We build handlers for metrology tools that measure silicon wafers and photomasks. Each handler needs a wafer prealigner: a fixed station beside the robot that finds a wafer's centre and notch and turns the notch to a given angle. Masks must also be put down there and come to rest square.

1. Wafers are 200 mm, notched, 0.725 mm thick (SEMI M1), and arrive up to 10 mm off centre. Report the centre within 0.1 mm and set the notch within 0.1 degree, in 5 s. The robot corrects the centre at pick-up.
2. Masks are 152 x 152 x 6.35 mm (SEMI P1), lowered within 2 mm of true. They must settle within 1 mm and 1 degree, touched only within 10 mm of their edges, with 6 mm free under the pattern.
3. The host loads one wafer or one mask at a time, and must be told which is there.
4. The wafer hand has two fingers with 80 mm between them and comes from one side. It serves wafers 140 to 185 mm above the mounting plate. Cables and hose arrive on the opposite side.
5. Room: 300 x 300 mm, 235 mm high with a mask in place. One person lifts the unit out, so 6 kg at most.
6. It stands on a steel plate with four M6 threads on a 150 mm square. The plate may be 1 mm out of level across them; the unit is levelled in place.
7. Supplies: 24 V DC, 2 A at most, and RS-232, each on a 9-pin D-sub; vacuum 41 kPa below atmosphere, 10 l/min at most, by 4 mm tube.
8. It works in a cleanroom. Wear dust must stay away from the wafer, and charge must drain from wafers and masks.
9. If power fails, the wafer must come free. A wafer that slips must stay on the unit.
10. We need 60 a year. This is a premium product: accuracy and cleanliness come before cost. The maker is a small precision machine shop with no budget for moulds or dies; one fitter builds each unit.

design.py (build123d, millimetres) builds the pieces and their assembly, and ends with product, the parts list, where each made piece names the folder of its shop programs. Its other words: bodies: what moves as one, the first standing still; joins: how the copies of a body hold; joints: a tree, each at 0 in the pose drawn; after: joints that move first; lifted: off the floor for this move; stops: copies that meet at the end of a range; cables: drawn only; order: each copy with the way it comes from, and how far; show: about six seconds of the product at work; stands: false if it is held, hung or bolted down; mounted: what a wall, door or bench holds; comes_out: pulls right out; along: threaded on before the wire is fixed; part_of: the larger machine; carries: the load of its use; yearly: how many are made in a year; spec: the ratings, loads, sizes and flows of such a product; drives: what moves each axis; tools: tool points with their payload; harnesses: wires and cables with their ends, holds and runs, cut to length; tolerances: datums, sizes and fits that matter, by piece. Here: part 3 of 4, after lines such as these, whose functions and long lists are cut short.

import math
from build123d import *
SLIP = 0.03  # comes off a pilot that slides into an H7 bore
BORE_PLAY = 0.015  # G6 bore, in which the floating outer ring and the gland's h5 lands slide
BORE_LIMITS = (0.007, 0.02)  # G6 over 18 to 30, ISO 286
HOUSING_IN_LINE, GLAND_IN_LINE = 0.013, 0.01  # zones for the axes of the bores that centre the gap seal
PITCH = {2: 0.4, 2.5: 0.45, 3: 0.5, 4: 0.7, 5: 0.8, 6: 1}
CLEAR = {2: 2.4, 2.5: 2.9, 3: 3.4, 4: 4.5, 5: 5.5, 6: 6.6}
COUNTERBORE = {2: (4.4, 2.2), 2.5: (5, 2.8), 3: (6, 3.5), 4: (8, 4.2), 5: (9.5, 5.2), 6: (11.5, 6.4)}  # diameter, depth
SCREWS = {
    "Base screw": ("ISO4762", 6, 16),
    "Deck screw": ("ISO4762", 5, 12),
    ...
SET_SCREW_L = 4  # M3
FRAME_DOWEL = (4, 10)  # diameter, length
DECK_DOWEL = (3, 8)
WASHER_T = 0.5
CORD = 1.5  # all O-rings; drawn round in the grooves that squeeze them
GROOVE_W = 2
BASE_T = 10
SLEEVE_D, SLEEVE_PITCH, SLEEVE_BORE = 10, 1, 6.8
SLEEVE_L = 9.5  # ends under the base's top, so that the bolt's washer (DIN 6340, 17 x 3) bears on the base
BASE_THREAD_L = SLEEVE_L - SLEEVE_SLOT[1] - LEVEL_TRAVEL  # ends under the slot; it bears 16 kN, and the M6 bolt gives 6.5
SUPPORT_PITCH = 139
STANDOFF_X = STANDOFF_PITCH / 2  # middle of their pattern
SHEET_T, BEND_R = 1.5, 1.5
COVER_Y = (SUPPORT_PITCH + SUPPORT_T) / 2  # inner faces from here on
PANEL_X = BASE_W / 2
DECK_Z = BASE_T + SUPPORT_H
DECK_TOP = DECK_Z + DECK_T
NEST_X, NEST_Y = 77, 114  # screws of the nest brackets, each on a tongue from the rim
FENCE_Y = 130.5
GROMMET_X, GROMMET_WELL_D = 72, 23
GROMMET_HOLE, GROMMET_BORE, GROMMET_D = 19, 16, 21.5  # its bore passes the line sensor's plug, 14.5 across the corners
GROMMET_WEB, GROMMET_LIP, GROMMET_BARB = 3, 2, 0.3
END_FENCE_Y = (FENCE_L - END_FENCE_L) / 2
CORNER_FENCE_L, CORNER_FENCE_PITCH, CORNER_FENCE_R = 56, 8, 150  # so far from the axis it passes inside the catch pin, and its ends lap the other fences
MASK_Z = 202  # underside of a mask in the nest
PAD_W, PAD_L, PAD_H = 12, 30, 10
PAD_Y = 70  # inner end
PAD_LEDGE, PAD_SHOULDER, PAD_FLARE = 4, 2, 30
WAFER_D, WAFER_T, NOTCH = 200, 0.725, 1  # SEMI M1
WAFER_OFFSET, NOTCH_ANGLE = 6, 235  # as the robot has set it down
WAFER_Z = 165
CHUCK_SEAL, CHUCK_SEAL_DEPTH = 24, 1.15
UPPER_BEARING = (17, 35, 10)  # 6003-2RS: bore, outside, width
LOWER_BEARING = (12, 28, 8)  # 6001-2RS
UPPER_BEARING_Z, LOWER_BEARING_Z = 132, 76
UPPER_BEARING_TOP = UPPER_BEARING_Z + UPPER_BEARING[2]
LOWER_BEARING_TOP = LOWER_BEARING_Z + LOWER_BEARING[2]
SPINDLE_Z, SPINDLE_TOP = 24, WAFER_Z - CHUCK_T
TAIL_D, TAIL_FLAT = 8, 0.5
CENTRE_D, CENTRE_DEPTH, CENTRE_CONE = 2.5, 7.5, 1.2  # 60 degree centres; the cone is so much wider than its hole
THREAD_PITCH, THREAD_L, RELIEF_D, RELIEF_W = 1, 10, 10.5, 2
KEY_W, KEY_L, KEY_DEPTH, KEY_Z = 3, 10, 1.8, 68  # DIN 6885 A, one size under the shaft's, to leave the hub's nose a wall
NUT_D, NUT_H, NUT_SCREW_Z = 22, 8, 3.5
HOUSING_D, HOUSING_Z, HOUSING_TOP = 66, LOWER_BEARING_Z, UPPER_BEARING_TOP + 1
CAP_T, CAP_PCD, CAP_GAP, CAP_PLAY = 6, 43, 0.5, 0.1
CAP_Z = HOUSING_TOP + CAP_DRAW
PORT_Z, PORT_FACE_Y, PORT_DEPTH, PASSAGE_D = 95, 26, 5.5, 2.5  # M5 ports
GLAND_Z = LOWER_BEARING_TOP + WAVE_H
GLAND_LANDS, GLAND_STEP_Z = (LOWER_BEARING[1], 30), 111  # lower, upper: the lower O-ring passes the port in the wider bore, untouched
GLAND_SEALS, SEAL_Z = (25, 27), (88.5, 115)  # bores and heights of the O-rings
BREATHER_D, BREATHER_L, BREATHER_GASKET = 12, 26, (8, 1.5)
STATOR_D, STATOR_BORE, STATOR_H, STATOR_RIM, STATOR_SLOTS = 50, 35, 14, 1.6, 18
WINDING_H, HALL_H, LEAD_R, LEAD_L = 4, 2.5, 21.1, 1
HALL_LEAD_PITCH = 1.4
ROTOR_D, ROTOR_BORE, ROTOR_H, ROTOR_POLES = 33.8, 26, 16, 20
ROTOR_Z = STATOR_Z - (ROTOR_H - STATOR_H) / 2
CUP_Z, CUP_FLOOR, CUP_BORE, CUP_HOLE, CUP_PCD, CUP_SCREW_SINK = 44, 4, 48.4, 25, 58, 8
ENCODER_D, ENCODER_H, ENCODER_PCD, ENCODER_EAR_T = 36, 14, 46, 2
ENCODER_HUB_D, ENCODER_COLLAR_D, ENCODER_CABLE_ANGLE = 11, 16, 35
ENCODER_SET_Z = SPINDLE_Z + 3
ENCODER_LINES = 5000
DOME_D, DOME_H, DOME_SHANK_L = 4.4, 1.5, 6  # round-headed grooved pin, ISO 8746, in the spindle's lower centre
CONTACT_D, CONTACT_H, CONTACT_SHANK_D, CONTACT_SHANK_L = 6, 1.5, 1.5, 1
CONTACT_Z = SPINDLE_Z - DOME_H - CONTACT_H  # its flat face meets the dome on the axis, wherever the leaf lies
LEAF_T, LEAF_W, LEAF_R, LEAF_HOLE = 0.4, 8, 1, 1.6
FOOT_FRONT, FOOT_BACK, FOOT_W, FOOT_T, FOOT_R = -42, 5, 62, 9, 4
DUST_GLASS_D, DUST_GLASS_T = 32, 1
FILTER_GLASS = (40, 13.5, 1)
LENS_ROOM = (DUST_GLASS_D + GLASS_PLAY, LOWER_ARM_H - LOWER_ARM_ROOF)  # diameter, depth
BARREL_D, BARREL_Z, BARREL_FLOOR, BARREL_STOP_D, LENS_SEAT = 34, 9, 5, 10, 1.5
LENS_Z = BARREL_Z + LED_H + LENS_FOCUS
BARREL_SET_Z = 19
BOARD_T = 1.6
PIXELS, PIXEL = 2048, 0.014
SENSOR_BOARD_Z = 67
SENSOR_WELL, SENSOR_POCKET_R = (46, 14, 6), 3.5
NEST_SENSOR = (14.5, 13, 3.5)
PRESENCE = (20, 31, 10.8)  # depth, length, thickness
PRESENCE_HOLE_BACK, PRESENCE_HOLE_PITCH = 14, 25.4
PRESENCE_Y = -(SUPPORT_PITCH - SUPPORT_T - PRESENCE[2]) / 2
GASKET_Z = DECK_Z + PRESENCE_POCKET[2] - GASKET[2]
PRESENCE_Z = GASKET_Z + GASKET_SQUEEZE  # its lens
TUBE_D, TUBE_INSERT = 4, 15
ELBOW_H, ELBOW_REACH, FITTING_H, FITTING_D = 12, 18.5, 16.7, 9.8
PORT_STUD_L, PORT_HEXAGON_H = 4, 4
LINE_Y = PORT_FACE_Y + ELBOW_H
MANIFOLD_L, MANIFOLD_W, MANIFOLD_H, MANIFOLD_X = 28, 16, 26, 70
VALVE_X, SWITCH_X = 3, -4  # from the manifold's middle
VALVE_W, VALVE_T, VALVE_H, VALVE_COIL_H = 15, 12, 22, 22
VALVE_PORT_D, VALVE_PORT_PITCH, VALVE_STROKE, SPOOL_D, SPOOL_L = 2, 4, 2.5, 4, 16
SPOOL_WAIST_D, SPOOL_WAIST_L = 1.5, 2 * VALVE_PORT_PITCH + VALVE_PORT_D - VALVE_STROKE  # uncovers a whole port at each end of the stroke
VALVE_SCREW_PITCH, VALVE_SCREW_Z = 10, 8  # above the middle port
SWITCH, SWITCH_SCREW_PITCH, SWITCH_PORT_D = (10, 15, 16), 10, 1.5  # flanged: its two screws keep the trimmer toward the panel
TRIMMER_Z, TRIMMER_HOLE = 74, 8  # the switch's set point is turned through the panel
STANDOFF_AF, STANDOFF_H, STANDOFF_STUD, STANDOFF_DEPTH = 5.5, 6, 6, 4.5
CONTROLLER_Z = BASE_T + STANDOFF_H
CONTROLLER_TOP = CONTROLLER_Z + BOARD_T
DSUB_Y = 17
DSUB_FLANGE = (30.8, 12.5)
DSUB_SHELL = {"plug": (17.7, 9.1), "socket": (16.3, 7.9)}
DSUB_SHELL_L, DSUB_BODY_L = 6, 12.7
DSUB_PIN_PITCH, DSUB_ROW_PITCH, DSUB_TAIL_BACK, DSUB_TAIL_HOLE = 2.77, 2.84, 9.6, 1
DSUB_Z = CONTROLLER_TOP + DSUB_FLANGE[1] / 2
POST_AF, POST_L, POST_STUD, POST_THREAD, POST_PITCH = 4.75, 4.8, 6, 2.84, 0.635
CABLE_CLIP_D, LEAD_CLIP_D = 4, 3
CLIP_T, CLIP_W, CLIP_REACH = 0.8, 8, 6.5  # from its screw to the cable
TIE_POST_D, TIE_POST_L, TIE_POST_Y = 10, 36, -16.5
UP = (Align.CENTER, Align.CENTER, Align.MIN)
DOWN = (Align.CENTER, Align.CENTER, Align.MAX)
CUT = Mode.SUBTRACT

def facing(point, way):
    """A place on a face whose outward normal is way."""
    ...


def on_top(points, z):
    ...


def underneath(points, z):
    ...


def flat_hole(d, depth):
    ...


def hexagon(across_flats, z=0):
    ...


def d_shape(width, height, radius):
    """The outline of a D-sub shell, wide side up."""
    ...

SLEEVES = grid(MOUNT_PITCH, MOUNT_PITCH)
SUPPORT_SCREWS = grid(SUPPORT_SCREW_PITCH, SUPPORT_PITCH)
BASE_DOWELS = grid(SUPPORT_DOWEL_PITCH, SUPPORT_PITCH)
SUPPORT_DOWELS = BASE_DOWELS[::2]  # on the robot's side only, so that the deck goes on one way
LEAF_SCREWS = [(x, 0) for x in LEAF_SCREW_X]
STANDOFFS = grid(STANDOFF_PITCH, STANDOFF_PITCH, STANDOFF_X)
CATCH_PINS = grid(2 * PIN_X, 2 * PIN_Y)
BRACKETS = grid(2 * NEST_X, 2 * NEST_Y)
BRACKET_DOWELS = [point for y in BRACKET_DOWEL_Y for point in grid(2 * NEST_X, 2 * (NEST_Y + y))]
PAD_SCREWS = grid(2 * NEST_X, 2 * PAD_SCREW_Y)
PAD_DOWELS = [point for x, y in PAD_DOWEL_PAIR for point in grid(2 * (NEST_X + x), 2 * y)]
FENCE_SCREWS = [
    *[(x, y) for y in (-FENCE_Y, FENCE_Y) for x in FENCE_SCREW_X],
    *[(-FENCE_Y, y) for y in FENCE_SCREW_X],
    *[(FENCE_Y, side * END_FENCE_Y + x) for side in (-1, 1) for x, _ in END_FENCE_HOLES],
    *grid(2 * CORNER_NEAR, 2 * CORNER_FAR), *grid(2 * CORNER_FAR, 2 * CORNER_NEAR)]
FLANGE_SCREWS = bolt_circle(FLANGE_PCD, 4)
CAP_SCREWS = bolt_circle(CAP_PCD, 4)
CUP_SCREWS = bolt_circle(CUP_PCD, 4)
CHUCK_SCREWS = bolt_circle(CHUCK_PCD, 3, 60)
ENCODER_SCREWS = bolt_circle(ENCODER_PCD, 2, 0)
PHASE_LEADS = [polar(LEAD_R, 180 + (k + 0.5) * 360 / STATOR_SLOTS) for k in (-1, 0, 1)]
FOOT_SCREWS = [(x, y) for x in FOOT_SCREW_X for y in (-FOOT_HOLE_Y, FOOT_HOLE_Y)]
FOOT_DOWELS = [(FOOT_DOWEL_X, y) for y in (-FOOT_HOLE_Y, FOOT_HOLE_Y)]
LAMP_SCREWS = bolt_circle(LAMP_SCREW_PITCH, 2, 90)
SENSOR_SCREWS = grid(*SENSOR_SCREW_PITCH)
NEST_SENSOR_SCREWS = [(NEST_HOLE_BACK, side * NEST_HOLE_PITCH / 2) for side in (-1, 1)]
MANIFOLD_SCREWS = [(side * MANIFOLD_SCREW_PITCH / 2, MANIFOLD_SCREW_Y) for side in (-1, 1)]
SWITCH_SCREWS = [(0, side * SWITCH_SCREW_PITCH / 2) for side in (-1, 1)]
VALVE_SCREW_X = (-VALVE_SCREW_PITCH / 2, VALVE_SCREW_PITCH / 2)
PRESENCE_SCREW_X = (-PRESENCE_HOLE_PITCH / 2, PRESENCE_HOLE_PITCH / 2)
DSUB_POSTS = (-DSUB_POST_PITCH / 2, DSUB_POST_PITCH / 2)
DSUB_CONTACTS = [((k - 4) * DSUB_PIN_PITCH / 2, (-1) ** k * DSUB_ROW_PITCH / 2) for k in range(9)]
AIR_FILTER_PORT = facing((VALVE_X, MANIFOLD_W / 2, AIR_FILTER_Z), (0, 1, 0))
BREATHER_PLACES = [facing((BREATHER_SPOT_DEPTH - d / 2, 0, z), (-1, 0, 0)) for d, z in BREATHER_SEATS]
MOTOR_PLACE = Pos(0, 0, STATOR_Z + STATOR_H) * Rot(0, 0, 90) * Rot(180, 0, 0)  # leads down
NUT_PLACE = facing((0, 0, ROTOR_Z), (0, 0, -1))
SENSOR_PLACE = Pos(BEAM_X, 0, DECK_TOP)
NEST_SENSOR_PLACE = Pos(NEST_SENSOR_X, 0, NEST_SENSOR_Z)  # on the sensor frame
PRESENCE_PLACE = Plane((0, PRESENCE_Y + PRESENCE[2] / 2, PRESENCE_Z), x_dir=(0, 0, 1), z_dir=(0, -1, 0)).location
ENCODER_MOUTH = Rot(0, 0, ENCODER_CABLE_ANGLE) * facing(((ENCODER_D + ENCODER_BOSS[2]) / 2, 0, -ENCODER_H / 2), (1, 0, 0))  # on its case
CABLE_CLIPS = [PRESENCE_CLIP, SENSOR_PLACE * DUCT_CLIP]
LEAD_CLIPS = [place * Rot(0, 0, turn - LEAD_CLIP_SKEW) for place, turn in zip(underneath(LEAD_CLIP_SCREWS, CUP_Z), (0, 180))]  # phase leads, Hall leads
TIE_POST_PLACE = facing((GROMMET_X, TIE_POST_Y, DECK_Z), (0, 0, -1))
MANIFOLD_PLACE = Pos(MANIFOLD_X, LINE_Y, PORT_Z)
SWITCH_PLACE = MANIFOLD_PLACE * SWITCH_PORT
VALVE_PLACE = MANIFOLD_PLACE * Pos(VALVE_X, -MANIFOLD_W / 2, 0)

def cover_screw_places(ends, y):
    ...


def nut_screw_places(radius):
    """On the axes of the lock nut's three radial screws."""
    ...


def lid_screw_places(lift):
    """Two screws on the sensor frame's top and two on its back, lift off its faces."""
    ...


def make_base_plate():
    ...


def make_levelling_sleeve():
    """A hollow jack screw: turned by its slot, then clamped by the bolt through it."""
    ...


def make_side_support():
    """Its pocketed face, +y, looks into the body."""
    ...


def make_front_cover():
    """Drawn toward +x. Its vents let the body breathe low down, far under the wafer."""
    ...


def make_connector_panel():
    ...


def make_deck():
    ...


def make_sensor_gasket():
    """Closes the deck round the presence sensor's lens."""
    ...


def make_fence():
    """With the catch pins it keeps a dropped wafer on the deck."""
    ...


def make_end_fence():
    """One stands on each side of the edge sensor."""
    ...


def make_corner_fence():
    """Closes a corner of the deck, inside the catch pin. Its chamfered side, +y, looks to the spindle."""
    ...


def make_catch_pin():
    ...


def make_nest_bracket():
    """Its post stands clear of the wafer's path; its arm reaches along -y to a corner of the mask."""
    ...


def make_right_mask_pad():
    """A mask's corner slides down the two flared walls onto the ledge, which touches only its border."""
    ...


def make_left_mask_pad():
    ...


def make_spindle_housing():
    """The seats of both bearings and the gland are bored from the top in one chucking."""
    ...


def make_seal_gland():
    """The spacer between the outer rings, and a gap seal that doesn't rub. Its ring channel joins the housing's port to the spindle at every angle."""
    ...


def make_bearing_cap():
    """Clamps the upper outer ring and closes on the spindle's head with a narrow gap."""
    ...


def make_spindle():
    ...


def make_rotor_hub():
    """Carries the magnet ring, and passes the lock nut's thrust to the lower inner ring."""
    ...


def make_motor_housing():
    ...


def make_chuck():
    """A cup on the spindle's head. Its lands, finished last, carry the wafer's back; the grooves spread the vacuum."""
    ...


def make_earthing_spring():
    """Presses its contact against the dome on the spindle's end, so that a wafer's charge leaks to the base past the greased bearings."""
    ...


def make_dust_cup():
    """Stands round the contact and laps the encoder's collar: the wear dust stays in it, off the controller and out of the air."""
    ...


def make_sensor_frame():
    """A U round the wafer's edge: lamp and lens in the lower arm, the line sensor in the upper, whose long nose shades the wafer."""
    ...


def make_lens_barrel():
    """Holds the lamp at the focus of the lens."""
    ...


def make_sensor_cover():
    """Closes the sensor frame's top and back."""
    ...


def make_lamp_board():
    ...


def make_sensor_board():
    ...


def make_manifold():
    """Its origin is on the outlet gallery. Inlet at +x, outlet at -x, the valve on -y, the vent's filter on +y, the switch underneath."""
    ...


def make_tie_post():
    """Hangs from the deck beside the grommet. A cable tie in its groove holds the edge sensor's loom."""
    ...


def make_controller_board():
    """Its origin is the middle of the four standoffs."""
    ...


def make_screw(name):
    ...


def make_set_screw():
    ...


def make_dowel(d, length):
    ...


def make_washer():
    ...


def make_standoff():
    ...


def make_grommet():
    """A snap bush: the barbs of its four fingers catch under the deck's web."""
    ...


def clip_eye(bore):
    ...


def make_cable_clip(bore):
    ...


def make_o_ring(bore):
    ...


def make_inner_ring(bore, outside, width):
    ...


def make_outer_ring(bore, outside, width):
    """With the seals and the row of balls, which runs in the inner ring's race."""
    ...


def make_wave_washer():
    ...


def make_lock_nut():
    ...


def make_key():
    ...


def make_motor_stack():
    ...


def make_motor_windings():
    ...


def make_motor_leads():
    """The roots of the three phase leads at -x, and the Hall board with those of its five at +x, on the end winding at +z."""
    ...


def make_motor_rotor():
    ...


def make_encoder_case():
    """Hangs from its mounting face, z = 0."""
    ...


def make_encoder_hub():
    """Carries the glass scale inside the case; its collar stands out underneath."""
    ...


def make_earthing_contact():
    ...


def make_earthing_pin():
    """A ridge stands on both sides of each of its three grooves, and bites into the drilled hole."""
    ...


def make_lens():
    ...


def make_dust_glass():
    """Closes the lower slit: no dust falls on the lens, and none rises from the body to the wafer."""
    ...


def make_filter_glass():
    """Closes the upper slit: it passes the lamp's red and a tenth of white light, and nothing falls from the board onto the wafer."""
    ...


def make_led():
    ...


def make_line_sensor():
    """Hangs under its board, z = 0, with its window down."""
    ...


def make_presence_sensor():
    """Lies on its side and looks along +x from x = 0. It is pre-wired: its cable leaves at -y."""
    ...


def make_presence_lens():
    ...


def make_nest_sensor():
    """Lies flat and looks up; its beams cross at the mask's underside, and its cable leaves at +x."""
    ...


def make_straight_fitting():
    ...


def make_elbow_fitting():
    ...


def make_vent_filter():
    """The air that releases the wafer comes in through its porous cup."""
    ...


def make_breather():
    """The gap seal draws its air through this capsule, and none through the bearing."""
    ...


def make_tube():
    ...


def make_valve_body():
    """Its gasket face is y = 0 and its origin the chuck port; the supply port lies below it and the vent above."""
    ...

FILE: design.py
def make_valve_spool():
    """At rest its waist joins the chuck to the vent; pulled down, to the supply."""
    with BuildPart() as spool:
        Cylinder((SPOOL_D - SLIP) / 2, SPOOL_L)
        Cylinder(SPOOL_D / 2, SPOOL_WAIST_L, mode=CUT)
        Cylinder(SPOOL_WAIST_D / 2, SPOOL_L)
    return spool.part


def make_vacuum_switch():
    """Its gasket face is z = 0; the trimmer looks along +x, and the cable leaves between the screws."""
    with BuildPart() as switch:
        Box(*SWITCH, align=UP)
        fillet(switch.edges().filter_by(Axis.Z), 1)
        with Locations(underneath([(0, 0)], 0)):
            flat_hole(SWITCH_PORT_D, PORT_STUD_L)
        with Locations(SWITCH_SCREWS):
            Hole(CLEAR[2.5] / 2)
        with Locations(facing((SWITCH[0] / 2, 0, DECK_Z - MANIFOLD_H - TRIMMER_Z), (1, 0, 0))):
            flat_hole(3.5, 1)
            Box(0.6, 3, 1.6, align=DOWN, mode=CUT)
    return switch.part


def make_dsub(kind):
    """Right-angle board connector. The flange's front is z = 0, the shell points to +z, the board lies at -y."""
    width, height = DSUB_SHELL[kind]
    with BuildPart() as dsub:
        Box(*DSUB_FLANGE, DSUB_BODY_L, align=DOWN)
        extrude(d_shape(width, height, 2.6), DSUB_SHELL_L)
        if kind == "plug":
            extrude(d_shape(width - 0.8, height - 0.8, 2.2), DSUB_SHELL_L, mode=CUT)
            with Locations(DSUB_CONTACTS):
                Cylinder(1 / 2, DSUB_SHELL_L - 0.7, align=UP)
        else:
            with Locations(on_top(DSUB_CONTACTS, DSUB_SHELL_L)):
                flat_hole(1.1, DSUB_SHELL_L)
        with Locations([(x, 0) for x in DSUB_POSTS]):
            flat_hole(POST_THREAD, POST_STUD)
        with Locations(facing((0, -DSUB_FLANGE[1] / 2, -DSUB_TAIL_BACK), (0, -1, 0))):
            with Locations([(across, -row) for across, row in DSUB_CONTACTS]):
                Cylinder(0.6 / 2, 2 * BOARD_T, align=UP)
            with Locations([(x, 0) for x in DSUB_POSTS]):
                Cylinder(3 / 2, 2 * BOARD_T, align=UP)
    return dsub.part


def make_jack_post():
    with BuildPart() as post:
        extrude(hexagon(POST_AF), POST_L)
        Cylinder(POST_THREAD / 2, POST_STUD, align=DOWN)
        with Locations((0, 0, POST_L)):
            flat_hole(POST_THREAD, POST_L - 0.8)
    return post.part


def make_wafer():
    with BuildPart() as wafer:
        with BuildSketch():
            Circle(WAFER_D / 2)
            with Locations((WAFER_D / 2, 0)):
                RegularPolygon(NOTCH, 4, mode=CUT)
        extrude(amount=WAFER_T)
    return wafer.part


if __name__ == "__main__":
    screw = {name: make_screw(name) for name in SCREWS}
    sleeve, support, fence, pin, bracket = make_levelling_sleeve(), make_side_support(), make_fence(), make_catch_pin(), make_nest_bracket()
    right_pad, left_pad = make_right_mask_pad(), make_left_mask_pad()
    end_fence, corner_fence = make_end_fence(), make_corner_fence()
    frame_dowel, deck_dowel = make_dowel(*FRAME_DOWEL), make_dowel(*DECK_DOWEL)
    standoff, washer, post, fitting, set_screw = make_standoff(), make_washer(), make_jack_post(), make_straight_fitting(), make_set_screw()
    breather, cable_clip, lead_clip = make_breather(), make_cable_clip(CABLE_CLIP_D), make_cable_clip(LEAD_CLIP_D)
    half_turns = (Rot(0, 0, 0), Rot(0, 0, 180))
    pad_z = MASK_Z - PAD_LEDGE
    sunk = {m: depth for m, (_, depth) in COUNTERBORE.items()}

    assembly = Compound(children=[
        Pos(0, 0, 0) * make_base_plate(),  # Base plate-1
        *[place * Rot(0, 0, 90) * sleeve for place in on_top(SLEEVES, 0)],  # Levelling sleeve
        *[place * screw["Base screw"] for place in underneath(SUPPORT_SCREWS, sunk[6])],  # Base screw
        *[place * frame_dowel for place in on_top(BASE_DOWELS, BASE_T - FRAME_DOWEL[1] / 2)],  # Base dowel
        *[place * frame_dowel for place in on_top(SUPPORT_DOWELS, DECK_Z - FRAME_DOWEL[1] / 2)],  # Support dowel
        *[turn * Pos(0, -SUPPORT_PITCH / 2, BASE_T) * support for turn in half_turns],  # Side support
        Rot(0, 0, 180) * make_front_cover(),  # Front cover-1
        Pos(0, 0, 0) * make_connector_panel(),  # Connector panel-1
        *[place * screw["Cover screw"] for place in cover_screw_places([-1, 1], COVER_Y + SHEET_T)],  # Cover screw

        Pos(0, 0, DECK_Z) * make_deck(),  # Deck-1
        *[place * screw["Deck screw"] for place in on_top(SUPPORT_SCREWS, DECK_TOP - sunk[5])],  # Deck screw
        Pos(0, PRESENCE_Y, GASKET_Z) * make_sensor_gasket(),  # Sensor gasket-1
        Pos(GROMMET_X, 0, DECK_Z + GROMMET_WEB) * make_grommet(),  # Grommet-1
        *[turn * Pos(0, -FENCE_Y, DECK_TOP) * fence for turn in (*half_turns, Rot(0, 0, -90))],  # Fence
        *[Pos(FENCE_Y, side * END_FENCE_Y, DECK_TOP) * Rot(0, 0, 90) * end_fence for side in (-1, 1)],  # End fence
        *[Rot(0, 0, angle) * Pos(0, -CORNER_FENCE_R, DECK_TOP) * corner_fence for angle in range(45, 360, 90)],  # Corner fence
        *[place * screw["Fence screw"] for place in underneath(FENCE_SCREWS, DECK_Z + sunk[2])],  # Fence screw
        *[place * pin for place in on_top(CATCH_PINS, DECK_TOP)],  # Catch pin
        *[Pos(x, y, DECK_TOP) * half_turns[y < 0] * bracket for x, y in BRACKETS],  # Nest bracket
        *[place * deck_dowel for place in on_top(BRACKET_DOWELS, DECK_TOP - DECK_DOWEL[1] / 2)],  # Bracket dowel
        *[place * screw["Post screw"] for place in underneath(CATCH_PINS + BRACKETS, DECK_Z)],  # Post screw
        *[turn * Pos(NEST_X, PAD_Y, pad_z) * right_pad for turn in half_turns],  # Right mask pad
        *[turn * Pos(-NEST_X, PAD_Y, pad_z) * left_pad for turn in half_turns],  # Left mask pad
        *[place * deck_dowel for place in on_top(PAD_DOWELS, pad_z - DECK_DOWEL[1] / 2)],  # Pad dowel
        *[place * screw["Pad screw"] for place in on_top(PAD_SCREWS, pad_z + PAD_H - sunk[3])],  # Pad screw

        Pos(0, 0, HOUSING_Z) * make_spindle_housing(),  # Spindle housing-1
        *[place * screw["Housing screw"] for place in on_top(FLANGE_SCREWS, DECK_TOP - sunk[4])],  # Housing screw
        *[place * breather for place in BREATHER_PLACES],  # Breather
        Pos(0, 0, GLAND_Z) * make_seal_gland(),  # Seal gland-1
        Pos(0, 0, SEAL_Z[0]) * make_o_ring(GLAND_SEALS[0]),  # Lower gland seal-1
        Pos(0, 0, SEAL_Z[1]) * make_o_ring(GLAND_SEALS[1]),  # Upper gland seal-1
        Pos(0, 0, SPINDLE_Z) * make_spindle(),  # Spindle-1
        Pos(0, 0, UPPER_BEARING_Z) * make_inner_ring(*UPPER_BEARING),  # Upper bearing inner ring-1
        Pos(0, 0, UPPER_BEARING_Z) * make_outer_ring(*UPPER_BEARING),  # Upper bearing outer ring-1
        Pos(0, 0, LOWER_BEARING_Z) * make_inner_ring(*LOWER_BEARING),  # Lower bearing inner ring-1
        Pos(0, 0, LOWER_BEARING_Z) * make_outer_ring(*LOWER_BEARING),  # Lower bearing outer ring-1
        Pos(0, 0, LOWER_BEARING_TOP) * make_wave_washer(),  # Wave washer-1
        Pos(0, 0, CAP_Z) * make_bearing_cap(),  # Bearing cap-1
        *[place * screw["Bearing cap screw"] for place in on_top(CAP_SCREWS, CAP_Z + CAP_T - sunk[2.5])],  # Bearing cap screw

        facing((0, LOWER_BEARING[0] / 2 - KEY_DEPTH, KEY_Z), (0, 1, 0)) * Rot(0, 0, 90) * make_key(),  # Key-1
        Pos(0, 0, ROTOR_Z) * Rot(0, 0, 90) * make_rotor_hub(),  # Rotor hub-1
        MOTOR_PLACE * make_motor_rotor(),  # Motor rotor-1
        NUT_PLACE * make_lock_nut(),  # Lock nut-1
        *[NUT_PLACE * place * set_screw for place in nut_screw_places(LOWER_BEARING[0] / 2 + SET_SCREW_L)],  # Lock nut screw
        Pos(0, 0, CUP_Z) * make_motor_housing(),  # Motor housing-1
        MOTOR_PLACE * make_motor_stack(),  # Motor stack-1
        MOTOR_PLACE * make_motor_windings(),  # Motor windings-1
        MOTOR_PLACE * make_motor_leads(),  # Motor leads-1
        *[place * screw["Motor screw"] for place in underneath(CUP_SCREWS, CUP_Z + CUP_SCREW_SINK)],  # Motor screw
        Pos(0, 0, CUP_Z) * make_encoder_case(),  # Encoder case-1
        Pos(0, 0, SPINDLE_Z) * make_encoder_hub(),  # Encoder hub-1
        *[place * screw["Encoder screw"] for place in underneath(ENCODER_SCREWS, CUP_Z - ENCODER_EAR_T)],  # Encoder screw
        facing((0, TAIL_D / 2 - TAIL_FLAT + SET_SCREW_L, ENCODER_SET_Z), (0, 1, 0)) * set_screw,  # Set screw-1
        Pos(0, 0, SPINDLE_TOP + CHUCK_SEAL_DEPTH / 2) * make_o_ring(CHUCK_SEAL),  # Chuck seal-1
        Pos(0, 0, SPINDLE_TOP) * make_chuck(),  # Chuck-1
        *[place * screw["Chuck screw"] for place in on_top(CHUCK_SCREWS, WAFER_Z - sunk[3])],  # Chuck screw
        Rot(0, 0, NOTCH_ANGLE) * Pos(WAFER_OFFSET, 0, WAFER_Z) * make_wafer(),  # Wafer-1
        facing((0, 0, SPINDLE_Z), (0, 0, -1)) * make_earthing_pin(),  # Earthing pin-1
        Pos(0, 0, BASE_T) * make_earthing_spring(),  # Earthing spring-1
        Pos(0, 0, CONTACT_Z) * make_earthing_contact(),  # Earthing contact-1
        Pos(0, 0, CONTACT_Z) * make_dust_cup(),  # Dust cup-1
        *[place * screw["Earthing screw"] for place in on_top(LEAF_SCREWS, BASE_T + LEAF_T)],  # Earthing screw

        SENSOR_PLACE * make_sensor_frame(),  # Sensor frame-1
        *[SENSOR_PLACE * place * deck_dowel for place in on_top(FOOT_DOWELS, -DECK_DOWEL[1] / 2)],  # Frame dowel
        *[SENSOR_PLACE * place * screw["Frame screw"] for place in on_top(FOOT_SCREWS, FOOT_T)],  # Frame screw
        SENSOR_PLACE * Pos(0, 0, LENS_ROOM[1]) * make_dust_glass(),  # Dust glass-1
        SENSOR_PLACE * Pos(0, 0, BARREL_Z) * make_lens_barrel(),  # Lens barrel-1
        SENSOR_PLACE * Pos(0, 0, LENS_Z) * make_lens(),  # Lens-1
        SENSOR_PLACE * facing((0, -(BARREL_D - SLIP) / 2 - SET_SCREW_L, BARREL_SET_Z), (0, -1, 0)) * set_screw,  # Set screw-2
        SENSOR_PLACE * Pos(0, 0, BARREL_Z - BOARD_T) * make_lamp_board(),  # Lamp board-1
        SENSOR_PLACE * Pos(0, 0, BARREL_Z) * make_led(),  # LED-1
        SENSOR_PLACE * Pos(0, 0, SENSOR_BOARD_Z - SENSOR_WELL[2]) * make_filter_glass(),  # Filter glass-1
        SENSOR_PLACE * Pos(0, 0, SENSOR_BOARD_Z) * make_sensor_board(),  # Sensor board-1
        SENSOR_PLACE * Pos(0, 0, SENSOR_BOARD_Z) * make_line_sensor(),  # Line sensor-1
        *[SENSOR_PLACE * place * screw["Optics board screw"] for place in underneath(LAMP_SCREWS, BARREL_Z - BOARD_T)],  # Optics board screw
        *[SENSOR_PLACE * place * screw["Optics board screw"] for place in on_top(SENSOR_SCREWS, SENSOR_BOARD_Z + BOARD_T)],  # Optics board screw
        SENSOR_PLACE * make_sensor_cover(),  # Sensor cover-1
        *[SENSOR_PLACE * place * screw["Sensor cover screw"] for place in lid_screw_places(SHEET_T)],  # Sensor cover screw
        SENSOR_PLACE * NEST_SENSOR_PLACE * make_nest_sensor(),  # Nest sensor-1
        *[SENSOR_PLACE * NEST_SENSOR_PLACE * place * screw["Nest sensor screw"] for place in on_top(NEST_SENSOR_SCREWS, NEST_SENSOR[2])],  # Nest sensor screw
        PRESENCE_PLACE * make_presence_sensor(),  # Presence sensor-1
        PRESENCE_PLACE * make_presence_lens(),  # Presence sensor lens-1
        *[facing((x, PRESENCE_Y + PRESENCE[2] / 2, PRESENCE_Z - PRESENCE_HOLE_BACK), (0, 1, 0)) * screw["Presence screw"] for x in PRESENCE_SCREW_X],  # Presence screw
        *[place * cable_clip for place in CABLE_CLIPS],  # Cable clip
        *[place * lead_clip for place in LEAD_CLIPS],  # Lead clip
        *[place * Pos(0, 0, 2 * CLIP_T) * screw["Clip screw"] for place in CABLE_CLIPS + LEAD_CLIPS],  # Clip screw
        TIE_POST_PLACE * make_tie_post(),  # Tie post-1
        Pos(GROMMET_X, TIE_POST_Y, DECK_TOP - sunk[3]) * screw["Tie post screw"],  # Tie post screw-1

        MANIFOLD_PLACE * make_manifold(),  # Manifold-1
        *[MANIFOLD_PLACE * place * screw["Manifold screw"] for place in on_top(MANIFOLD_SCREWS, DECK_TOP - sunk[3] - PORT_Z)],  # Manifold screw
        *[MANIFOLD_PLACE * facing((end * MANIFOLD_L / 2, 0, z), (end, 0, 0)) * fitting for end, z in ((1, -VALVE_PORT_PITCH), (-1, 0))],  # Straight fitting
        facing((0, PORT_FACE_Y, PORT_Z), (0, 1, 0)) * make_elbow_fitting(),  # Elbow fitting-1
        facing((ELBOW_REACH - TUBE_INSERT, LINE_Y, PORT_Z), (1, 0, 0)) * make_tube(),  # Vacuum tube-1
        VALVE_PLACE * make_valve_body(),  # Valve body-1
        VALVE_PLACE * Pos(0, -VALVE_T / 2, VALVE_STROKE / 2) * make_valve_spool(),  # Valve spool-1
        *[VALVE_PLACE * facing((x, -VALVE_T, VALVE_SCREW_Z), (0, -1, 0)) * screw["Valve screw"] for x in VALVE_SCREW_X],  # Valve screw
        SWITCH_PLACE * make_vacuum_switch(),  # Vacuum switch-1
        *[SWITCH_PLACE * place * screw["Switch screw"] for place in on_top(SWITCH_SCREWS, SWITCH[2])],  # Switch screw
        MANIFOLD_PLACE * AIR_FILTER_PORT * make_vent_filter(),  # Vent filter-1

        *[place * standoff for place in on_top(STANDOFFS, BASE_T)],  # Standoff
        Pos(STANDOFF_X, 0, CONTROLLER_Z) * make_controller_board(),  # Controller board-1
        *[place * washer for place in on_top(STANDOFFS, CONTROLLER_TOP)],  # Controller washer
        *[place * screw["Controller screw"] for place in on_top(STANDOFFS, CONTROLLER_TOP + WASHER_T)],  # Controller screw
        facing((PANEL_X, -DSUB_Y, DSUB_Z), (1, 0, 0)) * make_dsub("plug"),  # Power connector-1
        facing((PANEL_X, DSUB_Y, DSUB_Z), (1, 0, 0)) * make_dsub("socket"),  # Signal connector-1
        *[facing((PANEL_X + SHEET_T, y + across, DSUB_Z), (1, 0, 0)) * post for y in (-DSUB_Y, DSUB_Y) for across in DSUB_POSTS],  # Jack post
    ])


# ---------------------------------------------------------------- product

def copies(name, last, first=1):
    return [f"{name}-{k}" for k in range(first, last + 1)]


def made(folder, material, finish, **more):
    return {"folder": folder, "material": material, "finish": finish, **more}


def bought(name, material, finish, grams, **more):
    return {"bought": name, "material": material, "finish": finish, "grams": grams, **more}


def thread(male, d, pitch, start, end):
    return {"male": male, "d": d, "pitch": pitch, "from": start, "to": end}


def put(names, way=None, travel=30):
    step = {"put": [names] if isinstance(names, str) else names}
    return {**step, "from": way, "travel": travel} if way else step


def point(place):
    return tuple(place.position)


def axis(place):
    return tuple(Plane(place).z_dir)


def in_frame(*points):
    """Points of the sensor frame, in the product."""
    return [point(SENSOR_PLACE * Pos(at)) for at in points]


def plug(reference, **more):
    """A crimp housing on the controller; it goes in when the deck is screwed down, before the covers."""
    return {"board": "Controller board-1", "ref": reference, "after": "Deck screw-4", **more}


def lead(unit, place, **more):
    return {"on": unit, "by": "lead", "at": point(place), "out": axis(place), **more}


def clip(name, place, bore, screw):
    eye = place * clip_eye(bore)
    return {"by": name, "at": point(eye), "along": axis(eye), "after": screw}


def wires(start, end, size, cores):
    """Pin to like pin, from 1 on; each core is a net, its colour and its amps."""
    return [[net, f"{start}.{pin}", f"{end}.{pin}", f"{size} {colour}", amps] for pin, (net, colour, amps) in enumerate(cores, 1)]


def sensor_cable(kind, d, start, end, signal, pins, amps):
    """A sensor's own cable: brown supply, black output, blue return, to those pins of the plug."""
    cores = (("FIELD", "brown", amps), (signal, "black", 0.005), ("GND", "blue", amps))
    return {"kind": kind, "d": d, "from": start, "to": end,
            "cores": [[net, str(k), str(pin), colour, load] for k, ((net, colour, load), pin) in enumerate(zip(cores, pins), 1)]}


ABOVE, BELOW, BACK, FRONT, LEFT, RIGHT = (0, 0, 1), (0, 0, -1), (1, 0, 0), (-1, 0, 0), (0, 1, 0), (0, -1, 0)
ALUMINIUM, SHEET, STAINLESS, AGED_STAINLESS = "aluminium 6061-T6", "aluminium 5052-H32", "stainless steel 303", "stainless steel 17-4PH"
HARD_ANODISED, CLEAR_ANODISED, BLACK_ANODISED = "#8b8079 anodised aluminium", "#c9cac6 anodised aluminium", "black anodised aluminium"
RATED_TORQUE, PEAK_TORQUE = 0.2, 0.34  # N m, at the controller's 2 A and 3.4 A
MOTOR = f"frameless torque motor {STATOR_D} x {STATOR_H}, bore {ROTOR_BORE}, 0.1 N m/A, 0.8 ohm, Hall sensors, flying leads"  # assumed constants
ENCODER = f"optical kit encoder {ENCODER_D}, bore {TAIL_D}, glass scale of {ENCODER_LINES} lines with index, 5 V 0.4 W, for a JST GH plug of 5 ways"
SEALED_BEARING, BEARING_STEEL = "ball bearing {}-2RS, contact seals, cleanroom grease", "bearing steel 100Cr6"
VALVE = f"solenoid valve 3/2 for vacuum, 15 mm, orifice {VALVE_PORT_D} mm, sub-base with gasket, spring return, 24 V 1.5 W, flying leads"
PHOTOCELL = "photoelectric sensor 10.8 x 31 x 20, background suppression, for glossy work, 2 to 80 mm, PNP 24 V, pre-wired"  # set to 60: the wafer lies at 50, a mask at 87
NEST_PHOTOCELL = "photoelectric sensor {} x {} x {}, convergent reflective, for glass, 2 to 25 mm, PNP 24 V, pre-wired".format(*NEST_SENSOR)
BREATHER = f"breather filter M5, {BREATHER_D} x {BREATHER_L}, with gasket, pleated HEPA element, 0.3 micron, 0.5 kPa at 3 l/min"  # the drop is a limit for buying
PORT_THREAD = [thread(True, 5, PITCH[5], (0, 0, 0), (0, 0, -PORT_STUD_L))]
SLEEVE_THREAD = [thread(True, SLEEVE_D, SLEEVE_PITCH, (0, 0, 0), (0, 0, SLEEVE_L))]
BASE_THREADS = [thread(False, SLEEVE_D, SLEEVE_PITCH, (x, y, 0), (x, y, BASE_THREAD_L)) for x, y in SLEEVES]
DSUB_THREADS = [thread(False, POST_THREAD, POST_PITCH, (x, 0, 0), (x, 0, -POST_STUD)) for x in DSUB_POSTS]
NUT_SCREW_THREADS = [thread(False, 3, PITCH[3], tuple(rim.position), tuple(bore.position))
                     for rim, bore in zip(nut_screw_places(NUT_D / 2), nut_screw_places(LOWER_BEARING[0] / 2))]
SLEEVE_TURNS = [360 * way / SLEEVE_PITCH for way in (-BASE_T, SLEEVE_L)]  # out at the top and at the foot; levelling takes two turns, with all of the base's thread engaged
UPPER_SEAT = (0, 0, (UPPER_BEARING_Z + UPPER_BEARING_TOP) / 2 - HOUSING_Z)
GLAND_SEATS = [(land / 2, 0, z + side * GROOVE_W - GLAND_Z) for side in (1, -1) for land, z in zip(GLAND_LANDS, SEAL_Z)]  # both sides of each O-ring
VALVE_AXIS = (MANIFOLD_X + VALVE_X, LINE_Y - (MANIFOLD_W + VALVE_T) / 2)
PHASES = {"U": "red", "V": "yellow", "W": "black"}
PHASE_ROOTS = {phase: MOTOR_PLACE * Pos(x, y, STATOR_H + WINDING_H + LEAD_L) for phase, (x, y) in zip(PHASES, PHASE_LEADS)}

product = {
    "name": "Wafer prealigner",
    "yearly": 60,
    "part_of": "wafer and mask handler of a metrology tool",
    "stands": False,
    "mounted": ["Base plate-1"],
    "pieces": {
        "Base plate": made("base_plate", ALUMINIUM, HARD_ANODISED, threads=BASE_THREADS),
        "Levelling sleeve": made("levelling_sleeve", AGED_STAINLESS, "stainless steel", threads=SLEEVE_THREAD),
        "Side support": made("side_support", ALUMINIUM, HARD_ANODISED),
        "Front cover": made("front_cover", SHEET, CLEAR_ANODISED),
        "Connector panel": made("connector_panel", SHEET, CLEAR_ANODISED),
        "Deck": made("deck", ALUMINIUM, CLEAR_ANODISED),
        "Sensor gasket": made("sensor_gasket", "foam", "black foam"),  # closed-cell polyethylene
        "Fence": made("fence", ALUMINIUM, CLEAR_ANODISED),
        "End fence": made("end_fence", ALUMINIUM, CLEAR_ANODISED),
        "Corner fence": made("corner_fence", ALUMINIUM, CLEAR_ANODISED),
        "Catch pin": made("catch_pin", "PEEK", "#b9a98c plastic"),
        "Nest bracket": made("nest_bracket", ALUMINIUM, CLEAR_ANODISED),
        "Right mask pad": made("right_mask_pad", "PEEK ESD", "black plastic"),
        "Left mask pad": made("left_mask_pad", "PEEK ESD", "black plastic"),
        "Spindle housing": made("spindle_housing", ALUMINIUM, CLEAR_ANODISED),
        "Seal gland": made("seal_gland", STAINLESS, "stainless steel"),
        "Spindle": made("spindle", AGED_STAINLESS, "stainless steel"),
        "Bearing cap": made("bearing_cap", ALUMINIUM, CLEAR_ANODISED),
        "Rotor hub": made("rotor_hub", STAINLESS, "stainless steel"),
        "Motor housing": made("motor_housing", ALUMINIUM, BLACK_ANODISED),
        "Chuck": made("chuck", "PEEK ESD", "black plastic"),
        "Earthing spring": made("earthing_spring", "phosphor bronze", "phosphor bronze", flexible=True),
        "Dust cup": made("dust_cup", "brass C360", "nickel"),
        "Sensor frame": made("sensor_frame", ALUMINIUM, BLACK_ANODISED),
        "Lens barrel": made("lens_barrel", ALUMINIUM, BLACK_ANODISED),
        "Sensor cover": made("sensor_cover", SHEET, BLACK_ANODISED),
        "Manifold": made("manifold", ALUMINIUM, CLEAR_ANODISED),
        "Tie post": made("tie_post", ALUMINIUM, CLEAR_ANODISED),
        "Lamp board": made("lamp_board", "FR4", "green"),
        "Sensor board": made("sensor_board", "FR4", "green"),
        "Controller board": made("controller_board", "FR4", "green"),

        **{name: {"bought": f"{standard} M{m}x{length}", "finish": "stainless steel"} for name, (standard, m, length) in SCREWS.items()},
        "Set screw": {"bought": f"ISO4026 M3x{SET_SCREW_L}", "finish": "stainless steel"},
        "Controller washer": {"bought": "ISO7089 M3", "finish": "stainless steel"},
        **{name: {"bought": "ISO2338 {}x{}".format(*FRAME_DOWEL)} for name in ("Base dowel", "Support dowel")},
        **{name: {"bought": "ISO2338 {}x{}".format(*DECK_DOWEL)} for name in ("Bracket dowel", "Pad dowel", "Frame dowel")},
        "Lower gland seal": {"bought": f"ORING {GLAND_SEALS[0]}x{CORD}", "material": "rubber FKM"},
        "Upper gland seal": {"bought": f"ORING {GLAND_SEALS[1]}x{CORD}", "material": "rubber FKM"},
        "Chuck seal": {"bought": f"ORING {CHUCK_SEAL}x{CORD}", "material": "rubber FKM"},
        "Upper bearing inner ring": bought(SEALED_BEARING.format(6003), BEARING_STEEL, "steel", 12),
        "Upper bearing outer ring": bought(SEALED_BEARING.format(6003), BEARING_STEEL, "steel", 27),
        "Lower bearing inner ring": bought(SEALED_BEARING.format(6001), BEARING_STEEL, "steel", 6),
        "Lower bearing outer ring": bought(SEALED_BEARING.format(6001), BEARING_STEEL, "steel", 16),
        "Wave washer": bought("wave spring washer for bearing 6001, 27.6 x 23 x 0.3, 40 N", "spring steel", "bright steel", 0.43, flexible=True),
        "Grommet": bought(f"nylon snap bush for a {GROMMET_HOLE} mm hole, bore {GROMMET_BORE}, {GROMMET_WEB} mm panel", "PA6", "black plastic", 0.8, flexible=True),
        "Cable clip": bought(f"nylon P-clip for a {CABLE_CLIP_D} mm cable, M3", "PA6", "white plastic", 0.2),
        "Lead clip": bought(f"nylon P-clip for a {LEAD_CLIP_D} mm cable, M3", "PA6", "white plastic", 0.2),
        "Key": bought(f"parallel key DIN6885 A {KEY_W} x {KEY_W} x {KEY_L}, steel C45", "steel C45", "steel", 0.7),
        "Lock nut": bought("precision lock nut M12 x 1, 22 x 8, radial screws", "alloy steel 42CrMo4", "blackened steel", 16,
                           threads=[thread(False, LOWER_BEARING[0], THREAD_PITCH, (0, 0, 0), (0, 0, NUT_H)), *NUT_SCREW_THREADS]),
        "Lock nut screw": bought(f"brass-tipped set screw M3 x {SET_SCREW_L}", "alloy steel 42CrMo4", "blackened steel", 0.2,
                                 threads=[thread(True, 3, PITCH[3], (0, 0, 0), (0, 0, -SET_SCREW_L))]),
        "Motor stack": bought(MOTOR, "laminated silicon steel", "steel", 69),
        "Motor windings": bought(MOTOR, "copper, potted", "copper", 43),
        "Motor leads": bought(MOTOR, "copper wire in ptfe, glass-epoxy board", "green", 1.9),
        "Motor rotor": bought(MOTOR, "steel ring with neodymium magnets", "nickel", 43),
        "Encoder case": bought(ENCODER, "pbt", "black plastic", 18),
        "Encoder hub": bought(ENCODER, "aluminium", "aluminium", 5,
                              threads=[thread(False, 3, PITCH[3], *[(0, d / 2, ENCODER_SET_Z - SPINDLE_Z) for d in (ENCODER_COLLAR_D, TAIL_D)])]),
        "Earthing contact": bought(f"silver-graphite contact tip {CONTACT_D} x {CONTACT_H}, flat, copper solder shank", "silver graphite", "silver", 0.4),
        "Earthing pin": bought(f"grooved pin {CENTRE_D} x {DOME_SHANK_L}, round head, stainless steel, ISO 8746", STAINLESS, "stainless steel", 0.34),
        "Lens": bought("aspheric condenser lens 30 mm, f 26 mm, glass", "glass", "clear glass", 13),
        "Dust glass": bought(f"optical window {DUST_GLASS_D} x {DUST_GLASS_T}, anti-reflection coated glass", "glass", "clear glass", 2),
        "Filter glass": bought("optical band-pass filter {} x {} x {}, 650 nm, 40 nm wide, coated glass".format(*FILTER_GLASS), "glass", "clear glass", 1.4),
        "LED": bought("point-source LED 1206, red 650 nm, 2 V 20 mA", "epoxy", "red plastic", 0.02),
        "Line sensor": bought(f"CCD line sensor, {PIXELS} pixels of {1000 * PIXEL:g} um, DIP-22, 5 V 0.1 W", "ceramic", "dark grey plastic", 5),
        "Presence sensor": bought(PHOTOCELL, "abs", "dark grey plastic", 12),
        "Presence sensor lens": bought(PHOTOCELL, "acrylic", "red plastic", 1),
        "Nest sensor": bought(NEST_PHOTOCELL, "pbt", "dark grey plastic", 1),
        "Straight fitting": bought("push-in pneumatic fitting M5, 4 mm tube, straight, 10 bar", "brass", "nickel", 7.7, threads=PORT_THREAD),
        "Elbow fitting": bought("push-in elbow M5, 4 mm tube, swivelling, 10 bar", "brass", "nickel", 5.2, threads=PORT_THREAD),
        "Vacuum tube": bought("polyurethane tube 4 x 2.5", "TPU", "blue plastic", 0.5, tube=TUBE_D),
        "Valve body": bought(VALVE, "pbt", "black plastic", 28),
        "Valve spool": bought(VALVE, "stainless steel 430", "stainless steel", 1),
        "Vacuum switch": bought("vacuum switch, sub-base with gasket, 0 to -100 kPa, trimmer, PNP 24 V 0.3 W, pre-wired", "aluminium", "aluminium", 6),
        "Vent filter": bought("breather filter M5, sintered stainless steel, 0.5 micron", "stainless steel 316L", "stainless steel", 3, threads=PORT_THREAD),
        "Breather": bought(BREATHER, "PP", "white plastic", 3, threads=PORT_THREAD),
        "Standoff": bought(f"male-female hexagon standoff M3 x {STANDOFF_H} + {STANDOFF_STUD}, {STANDOFF_AF} across flats, brass", "brass", "nickel", 1.4, threads=[
            thread(True, 3, PITCH[3], (0, 0, 0), (0, 0, -STANDOFF_STUD)), thread(False, 3, PITCH[3], (0, 0, STANDOFF_H), (0, 0, STANDOFF_H - STANDOFF_DEPTH))]),
        "Power connector": bought("D-sub 9-pin plug, right-angle, 4-40 inserts, 5 A", "steel, pbt", "nickel", 9, threads=DSUB_THREADS),
        "Signal connector": bought("D-sub 9-pin socket, right-angle, 4-40 inserts, 5 A", "steel, pbt", "nickel", 9, threads=DSUB_THREADS),
        "Jack post": bought("D-sub jack post 4-40 UNC, 4.8 + 6", "brass", "nickel", 0.8, threads=[thread(True, POST_THREAD, POST_PITCH, (0, 0, 0), (0, 0, -POST_STUD))]),
        "Wafer": bought("silicon wafer 200 mm, notched", "silicon", "#555b6b chrome", 53, prop=True),
    },
    "bodies": {
        "frame": ["Base plate-1"],
        "spindle": ["Spindle-1", "Upper bearing inner ring-1", "Lower bearing inner ring-1", "Key-1", "Rotor hub-1", "Motor rotor-1", "Lock nut-1",
                    *copies("Lock nut screw", 3), "Encoder hub-1", "Set screw-1", "Earthing pin-1", "Chuck seal-1", "Chuck-1", *copies("Chuck screw", 3), "Wafer-1"],
        "spool": ["Valve spool-1"],
        **{f"sleeve {k}": [f"Levelling sleeve-{k}"] for k in range(1, 5)},
    },
    "joins": [
        *[[dowel, "Base plate-1", "press"] for dowel in copies("Base dowel", 4)],
        *[[f"Support dowel-{k}", f"Side support-{k}", "press"] for k in (1, 2)],
        *[[dowel, "Deck-1", "press"] for dowel in copies("Bracket dowel", 8) + copies("Frame dowel", 2)],
        *[[dowel, bracket, "press"] for dowel, bracket in zip(copies("Pad dowel", 8), 2 * copies("Nest bracket", 4))],
        ["Upper bearing inner ring-1", "Spindle-1", "press"],
        ["Lower bearing inner ring-1", "Spindle-1", "press"],
        ["Earthing pin-1", "Spindle-1", "press"],
        ["Motor rotor-1", "Rotor hub-1", "glue"],
        ["Motor stack-1", "Motor housing-1", "glue"],
        ["Lens-1", "Lens barrel-1", "glue"],
        ["Dust glass-1", "Sensor frame-1", "glue"],
        ["Filter glass-1", "Sensor frame-1", "glue"],
        ["Sensor gasket-1", "Deck-1", "glue"],
        ["Grommet-1", "Deck-1", "snap"],
        ["Earthing contact-1", "Earthing spring-1", "solder"],
        ["Dust cup-1", "Earthing spring-1", "solder"],
        ["LED-1", "Lamp board-1", "solder"],
        ["Line sensor-1", "Sensor board-1", "solder"],
        ["Power connector-1", "Controller board-1", "solder"],
        ["Signal connector-1", "Controller board-1", "solder"],
        ["Wafer-1", "Chuck-1", "rests"],  # while it turns, the vacuum holds it as well
    ],
    "joints": [
        {"name": "theta", "type": "hinge", "on": "frame", "moves": "spindle", "at": (0, 0, UPPER_BEARING_Z), "axis": ABOVE},
        {"name": "valve", "type": "slide", "on": "frame", "moves": "spool", "at": (*VALVE_AXIS, PORT_Z), "axis": BELOW, "range": [0, VALVE_STROKE]},
        # The sleeves, turned from the side under the deck, jack the base off the host's plate; then the host's bolts, which aren't among the pieces, lock them
        *[{"name": f"level {k}", "type": "screw", "on": "frame", "moves": f"sleeve {k}", "at": (x, y, 0), "axis": BELOW, "pitch": SLEEVE_PITCH,
           "range": SLEEVE_TURNS, "lifted": True, "comes_out": True} for k, (x, y) in enumerate(SLEEVES, 1)],
    ],
    "stops": [
        *[{"joint": "valve", "at": at, "between": ["Valve spool-1", "Valve body-1"]} for at in (0, VALVE_STROKE)],
    ],
    "drives": [
        {"joint": "theta", "by": ["Motor stack-1", "Motor rotor-1"], "rated": RATED_TORQUE, "peak": PEAK_TORQUE, "speed": 360, "brake": False},
        {"joint": "valve", "by": ["Valve body-1", "Valve spool-1"], "rated": 2, "peak": 4, "speed": 200, "brake": False},  # a spring returns it
    ],
    "tools": [{"on": "Chuck-1", "at": (0, 0, WAFER_Z), "payload_kg": 0.35}],  # as much as a mask; a wafer weighs 53 g
    "carries": [{"on": copies("Right mask pad", 2) + copies("Left mask pad", 2), "newtons": 3.5}],
    # These fits keep the gland clear of the spindle in the gap seal
    "tolerances": {
        "Spindle housing": {"general": "ISO 2768-mK", "features": [
            {"at": UPPER_SEAT, "size": "H6", "position": HOUSING_IN_LINE},
            *[{"at": (0, 0, z - HOUSING_Z), "size": [round(limit - BORE_PLAY, 3) for limit in BORE_LIMITS], "position": HOUSING_IN_LINE} for z in SEAL_Z]]},
        "Seal gland": {"general": "ISO 2768-mK", "features": [
            *[{"at": seat, "size": "h5"} for seat in GLAND_SEATS],
            *[{"at": (0, 0, z - GLAND_Z), "size": "H6", "position": GLAND_IN_LINE} for z in SEAL_Z]]},
    },
    # Supply: 24 V DC, 1.5 A at most, from the host tool by the power connector J1, through a slow 2 A fuse on the controller board.
    #   The host's stop loop, on two more pins of that connector, gates the motor bridge's enable through an optocoupler.
    #   The board makes 5 V (0.5 A), 3.3 V (0.3 A) and 12 V for the bridge's gates. The signal connector J2 carries RS-232.
    #   Both connectors are soldered to the board. Two fused supplies leave it by wire: FIELD, 24 V behind 0.3 A, and +5V_OUT, behind 0.5 A.
    # Motor, J3: three-phase bridge, 24 V, 2 A (3.4 A peak), for which the supply gives 0.2 A (0.5 A). Its leads leave at -y, the Hall leads at +y.
    # Encoder, J4: 5 V, counter inputs A, B and index.
    # Hall sensors, J5: 5 V, three inputs.
    # Line sensor, J6: 5 V, clock and read gate, twisted with their ground, and the video in a screened lead; the screen ends before the bend to the sensor board.
    # LED, J7: 20 mA from 5 V, flashed once a reading by a low-side switch.
    # Valve, J8: 24 V, 63 mA, low-side switch with a diode across the coil.
    # Vacuum switch J9, presence sensor J10 (wafer), nest sensor J11 (mask): 24 V, PNP, optocoupled inputs on the common ground.
    # The units' own leads are cut to length and crimped. No wire crosses a joint; the slack lets each plug be pulled
    # Earth: wafer, dissipative chuck, spindle, earthing pin, contact, earthing spring and its screws, base, standoffs, connector shells, the host's cable screens.
    #   Mask, dissipative pads, nest brackets, deck, side supports, base: by their screws, in bare threads and on seats left bare.
    #   The covers and the bearing cap are earthed by their screws in the same way.
    "harnesses": [
        {"name": "Motor", "after": "Motor leads-1",
         "ends": {"stator": lead("Motor leads-1", PHASE_ROOTS["V"], pins={phase: point(root) for phase, root in PHASE_ROOTS.items()}),
                  "J3": plug("J3", fitted_in_place=True)},
         "holds": {"clip": clip("Lead clip-1", LEAD_CLIPS[0], LEAD_CLIP_D, "Clip screw-3")},
         "runs": [["stator", 22, "clip"], {"via": ["clip", 60, (19, -48, 44), (26, -46, 44), "J3"], "cover": "sleeve"}],
         "wires": [[f"PHASE_{phase}", f"stator.{phase}", f"J3.{pin}", f"AWG22 PTFE {colour}", 2] for pin, (phase, colour) in enumerate(PHASES.items(), 1)]},

        {"name": "Hall sensors", "after": "Motor leads-1",
         "ends": {"hall": lead("Motor leads-1", MOTOR_PLACE * Pos(LEAD_R, 0, STATOR_H + WINDING_H + HALL_H), row=BACK, pitch=HALL_LEAD_PITCH),
                  "J5": plug("J5", fitted_in_place=True)},
         "holds": {"clip": clip("Lead clip-2", LEAD_CLIPS[1], LEAD_CLIP_D, "Clip screw-4")},
         "runs": [["hall", 17, "clip"], {"via": ["clip", 70, (-12, 45, 42), (2, 53, 42), (14, 45, 40), "J5"], "cover": "grey sleeve"}],
         "wires": wires("hall", "J5", "AWG26 PTFE", [
             ("+5V_OUT", "red", 0.02), ("GND", "black", 0.02), ("HALL_U", "yellow", 0.001), ("HALL_V", "green", 0.001), ("HALL_W", "blue", 0.001)])},
        {"name": "Encoder", "after": "Set screw-1",
         "ends": {"encoder": lead("Encoder case-1", Pos(0, 0, CUP_Z) * ENCODER_MOUTH, by="JST GH 5", row=tuple(Plane(ENCODER_MOUTH).x_dir)), "J4": plug("J4")},
         "runs": [{"via": ["encoder", 65, (36, 24, 42), (36, 33, 48), "J4"], "cover": "twisted"}],
         "wires": wires("encoder", "J4", "AWG26 PTFE", [
             ("GND", "black", 0.08), ("TRACK_I", "green", 0.002), ("TRACK_A", "white", 0.002), ("+5V_OUT", "red", 0.08), ("TRACK_B", "brown", 0.002)])},
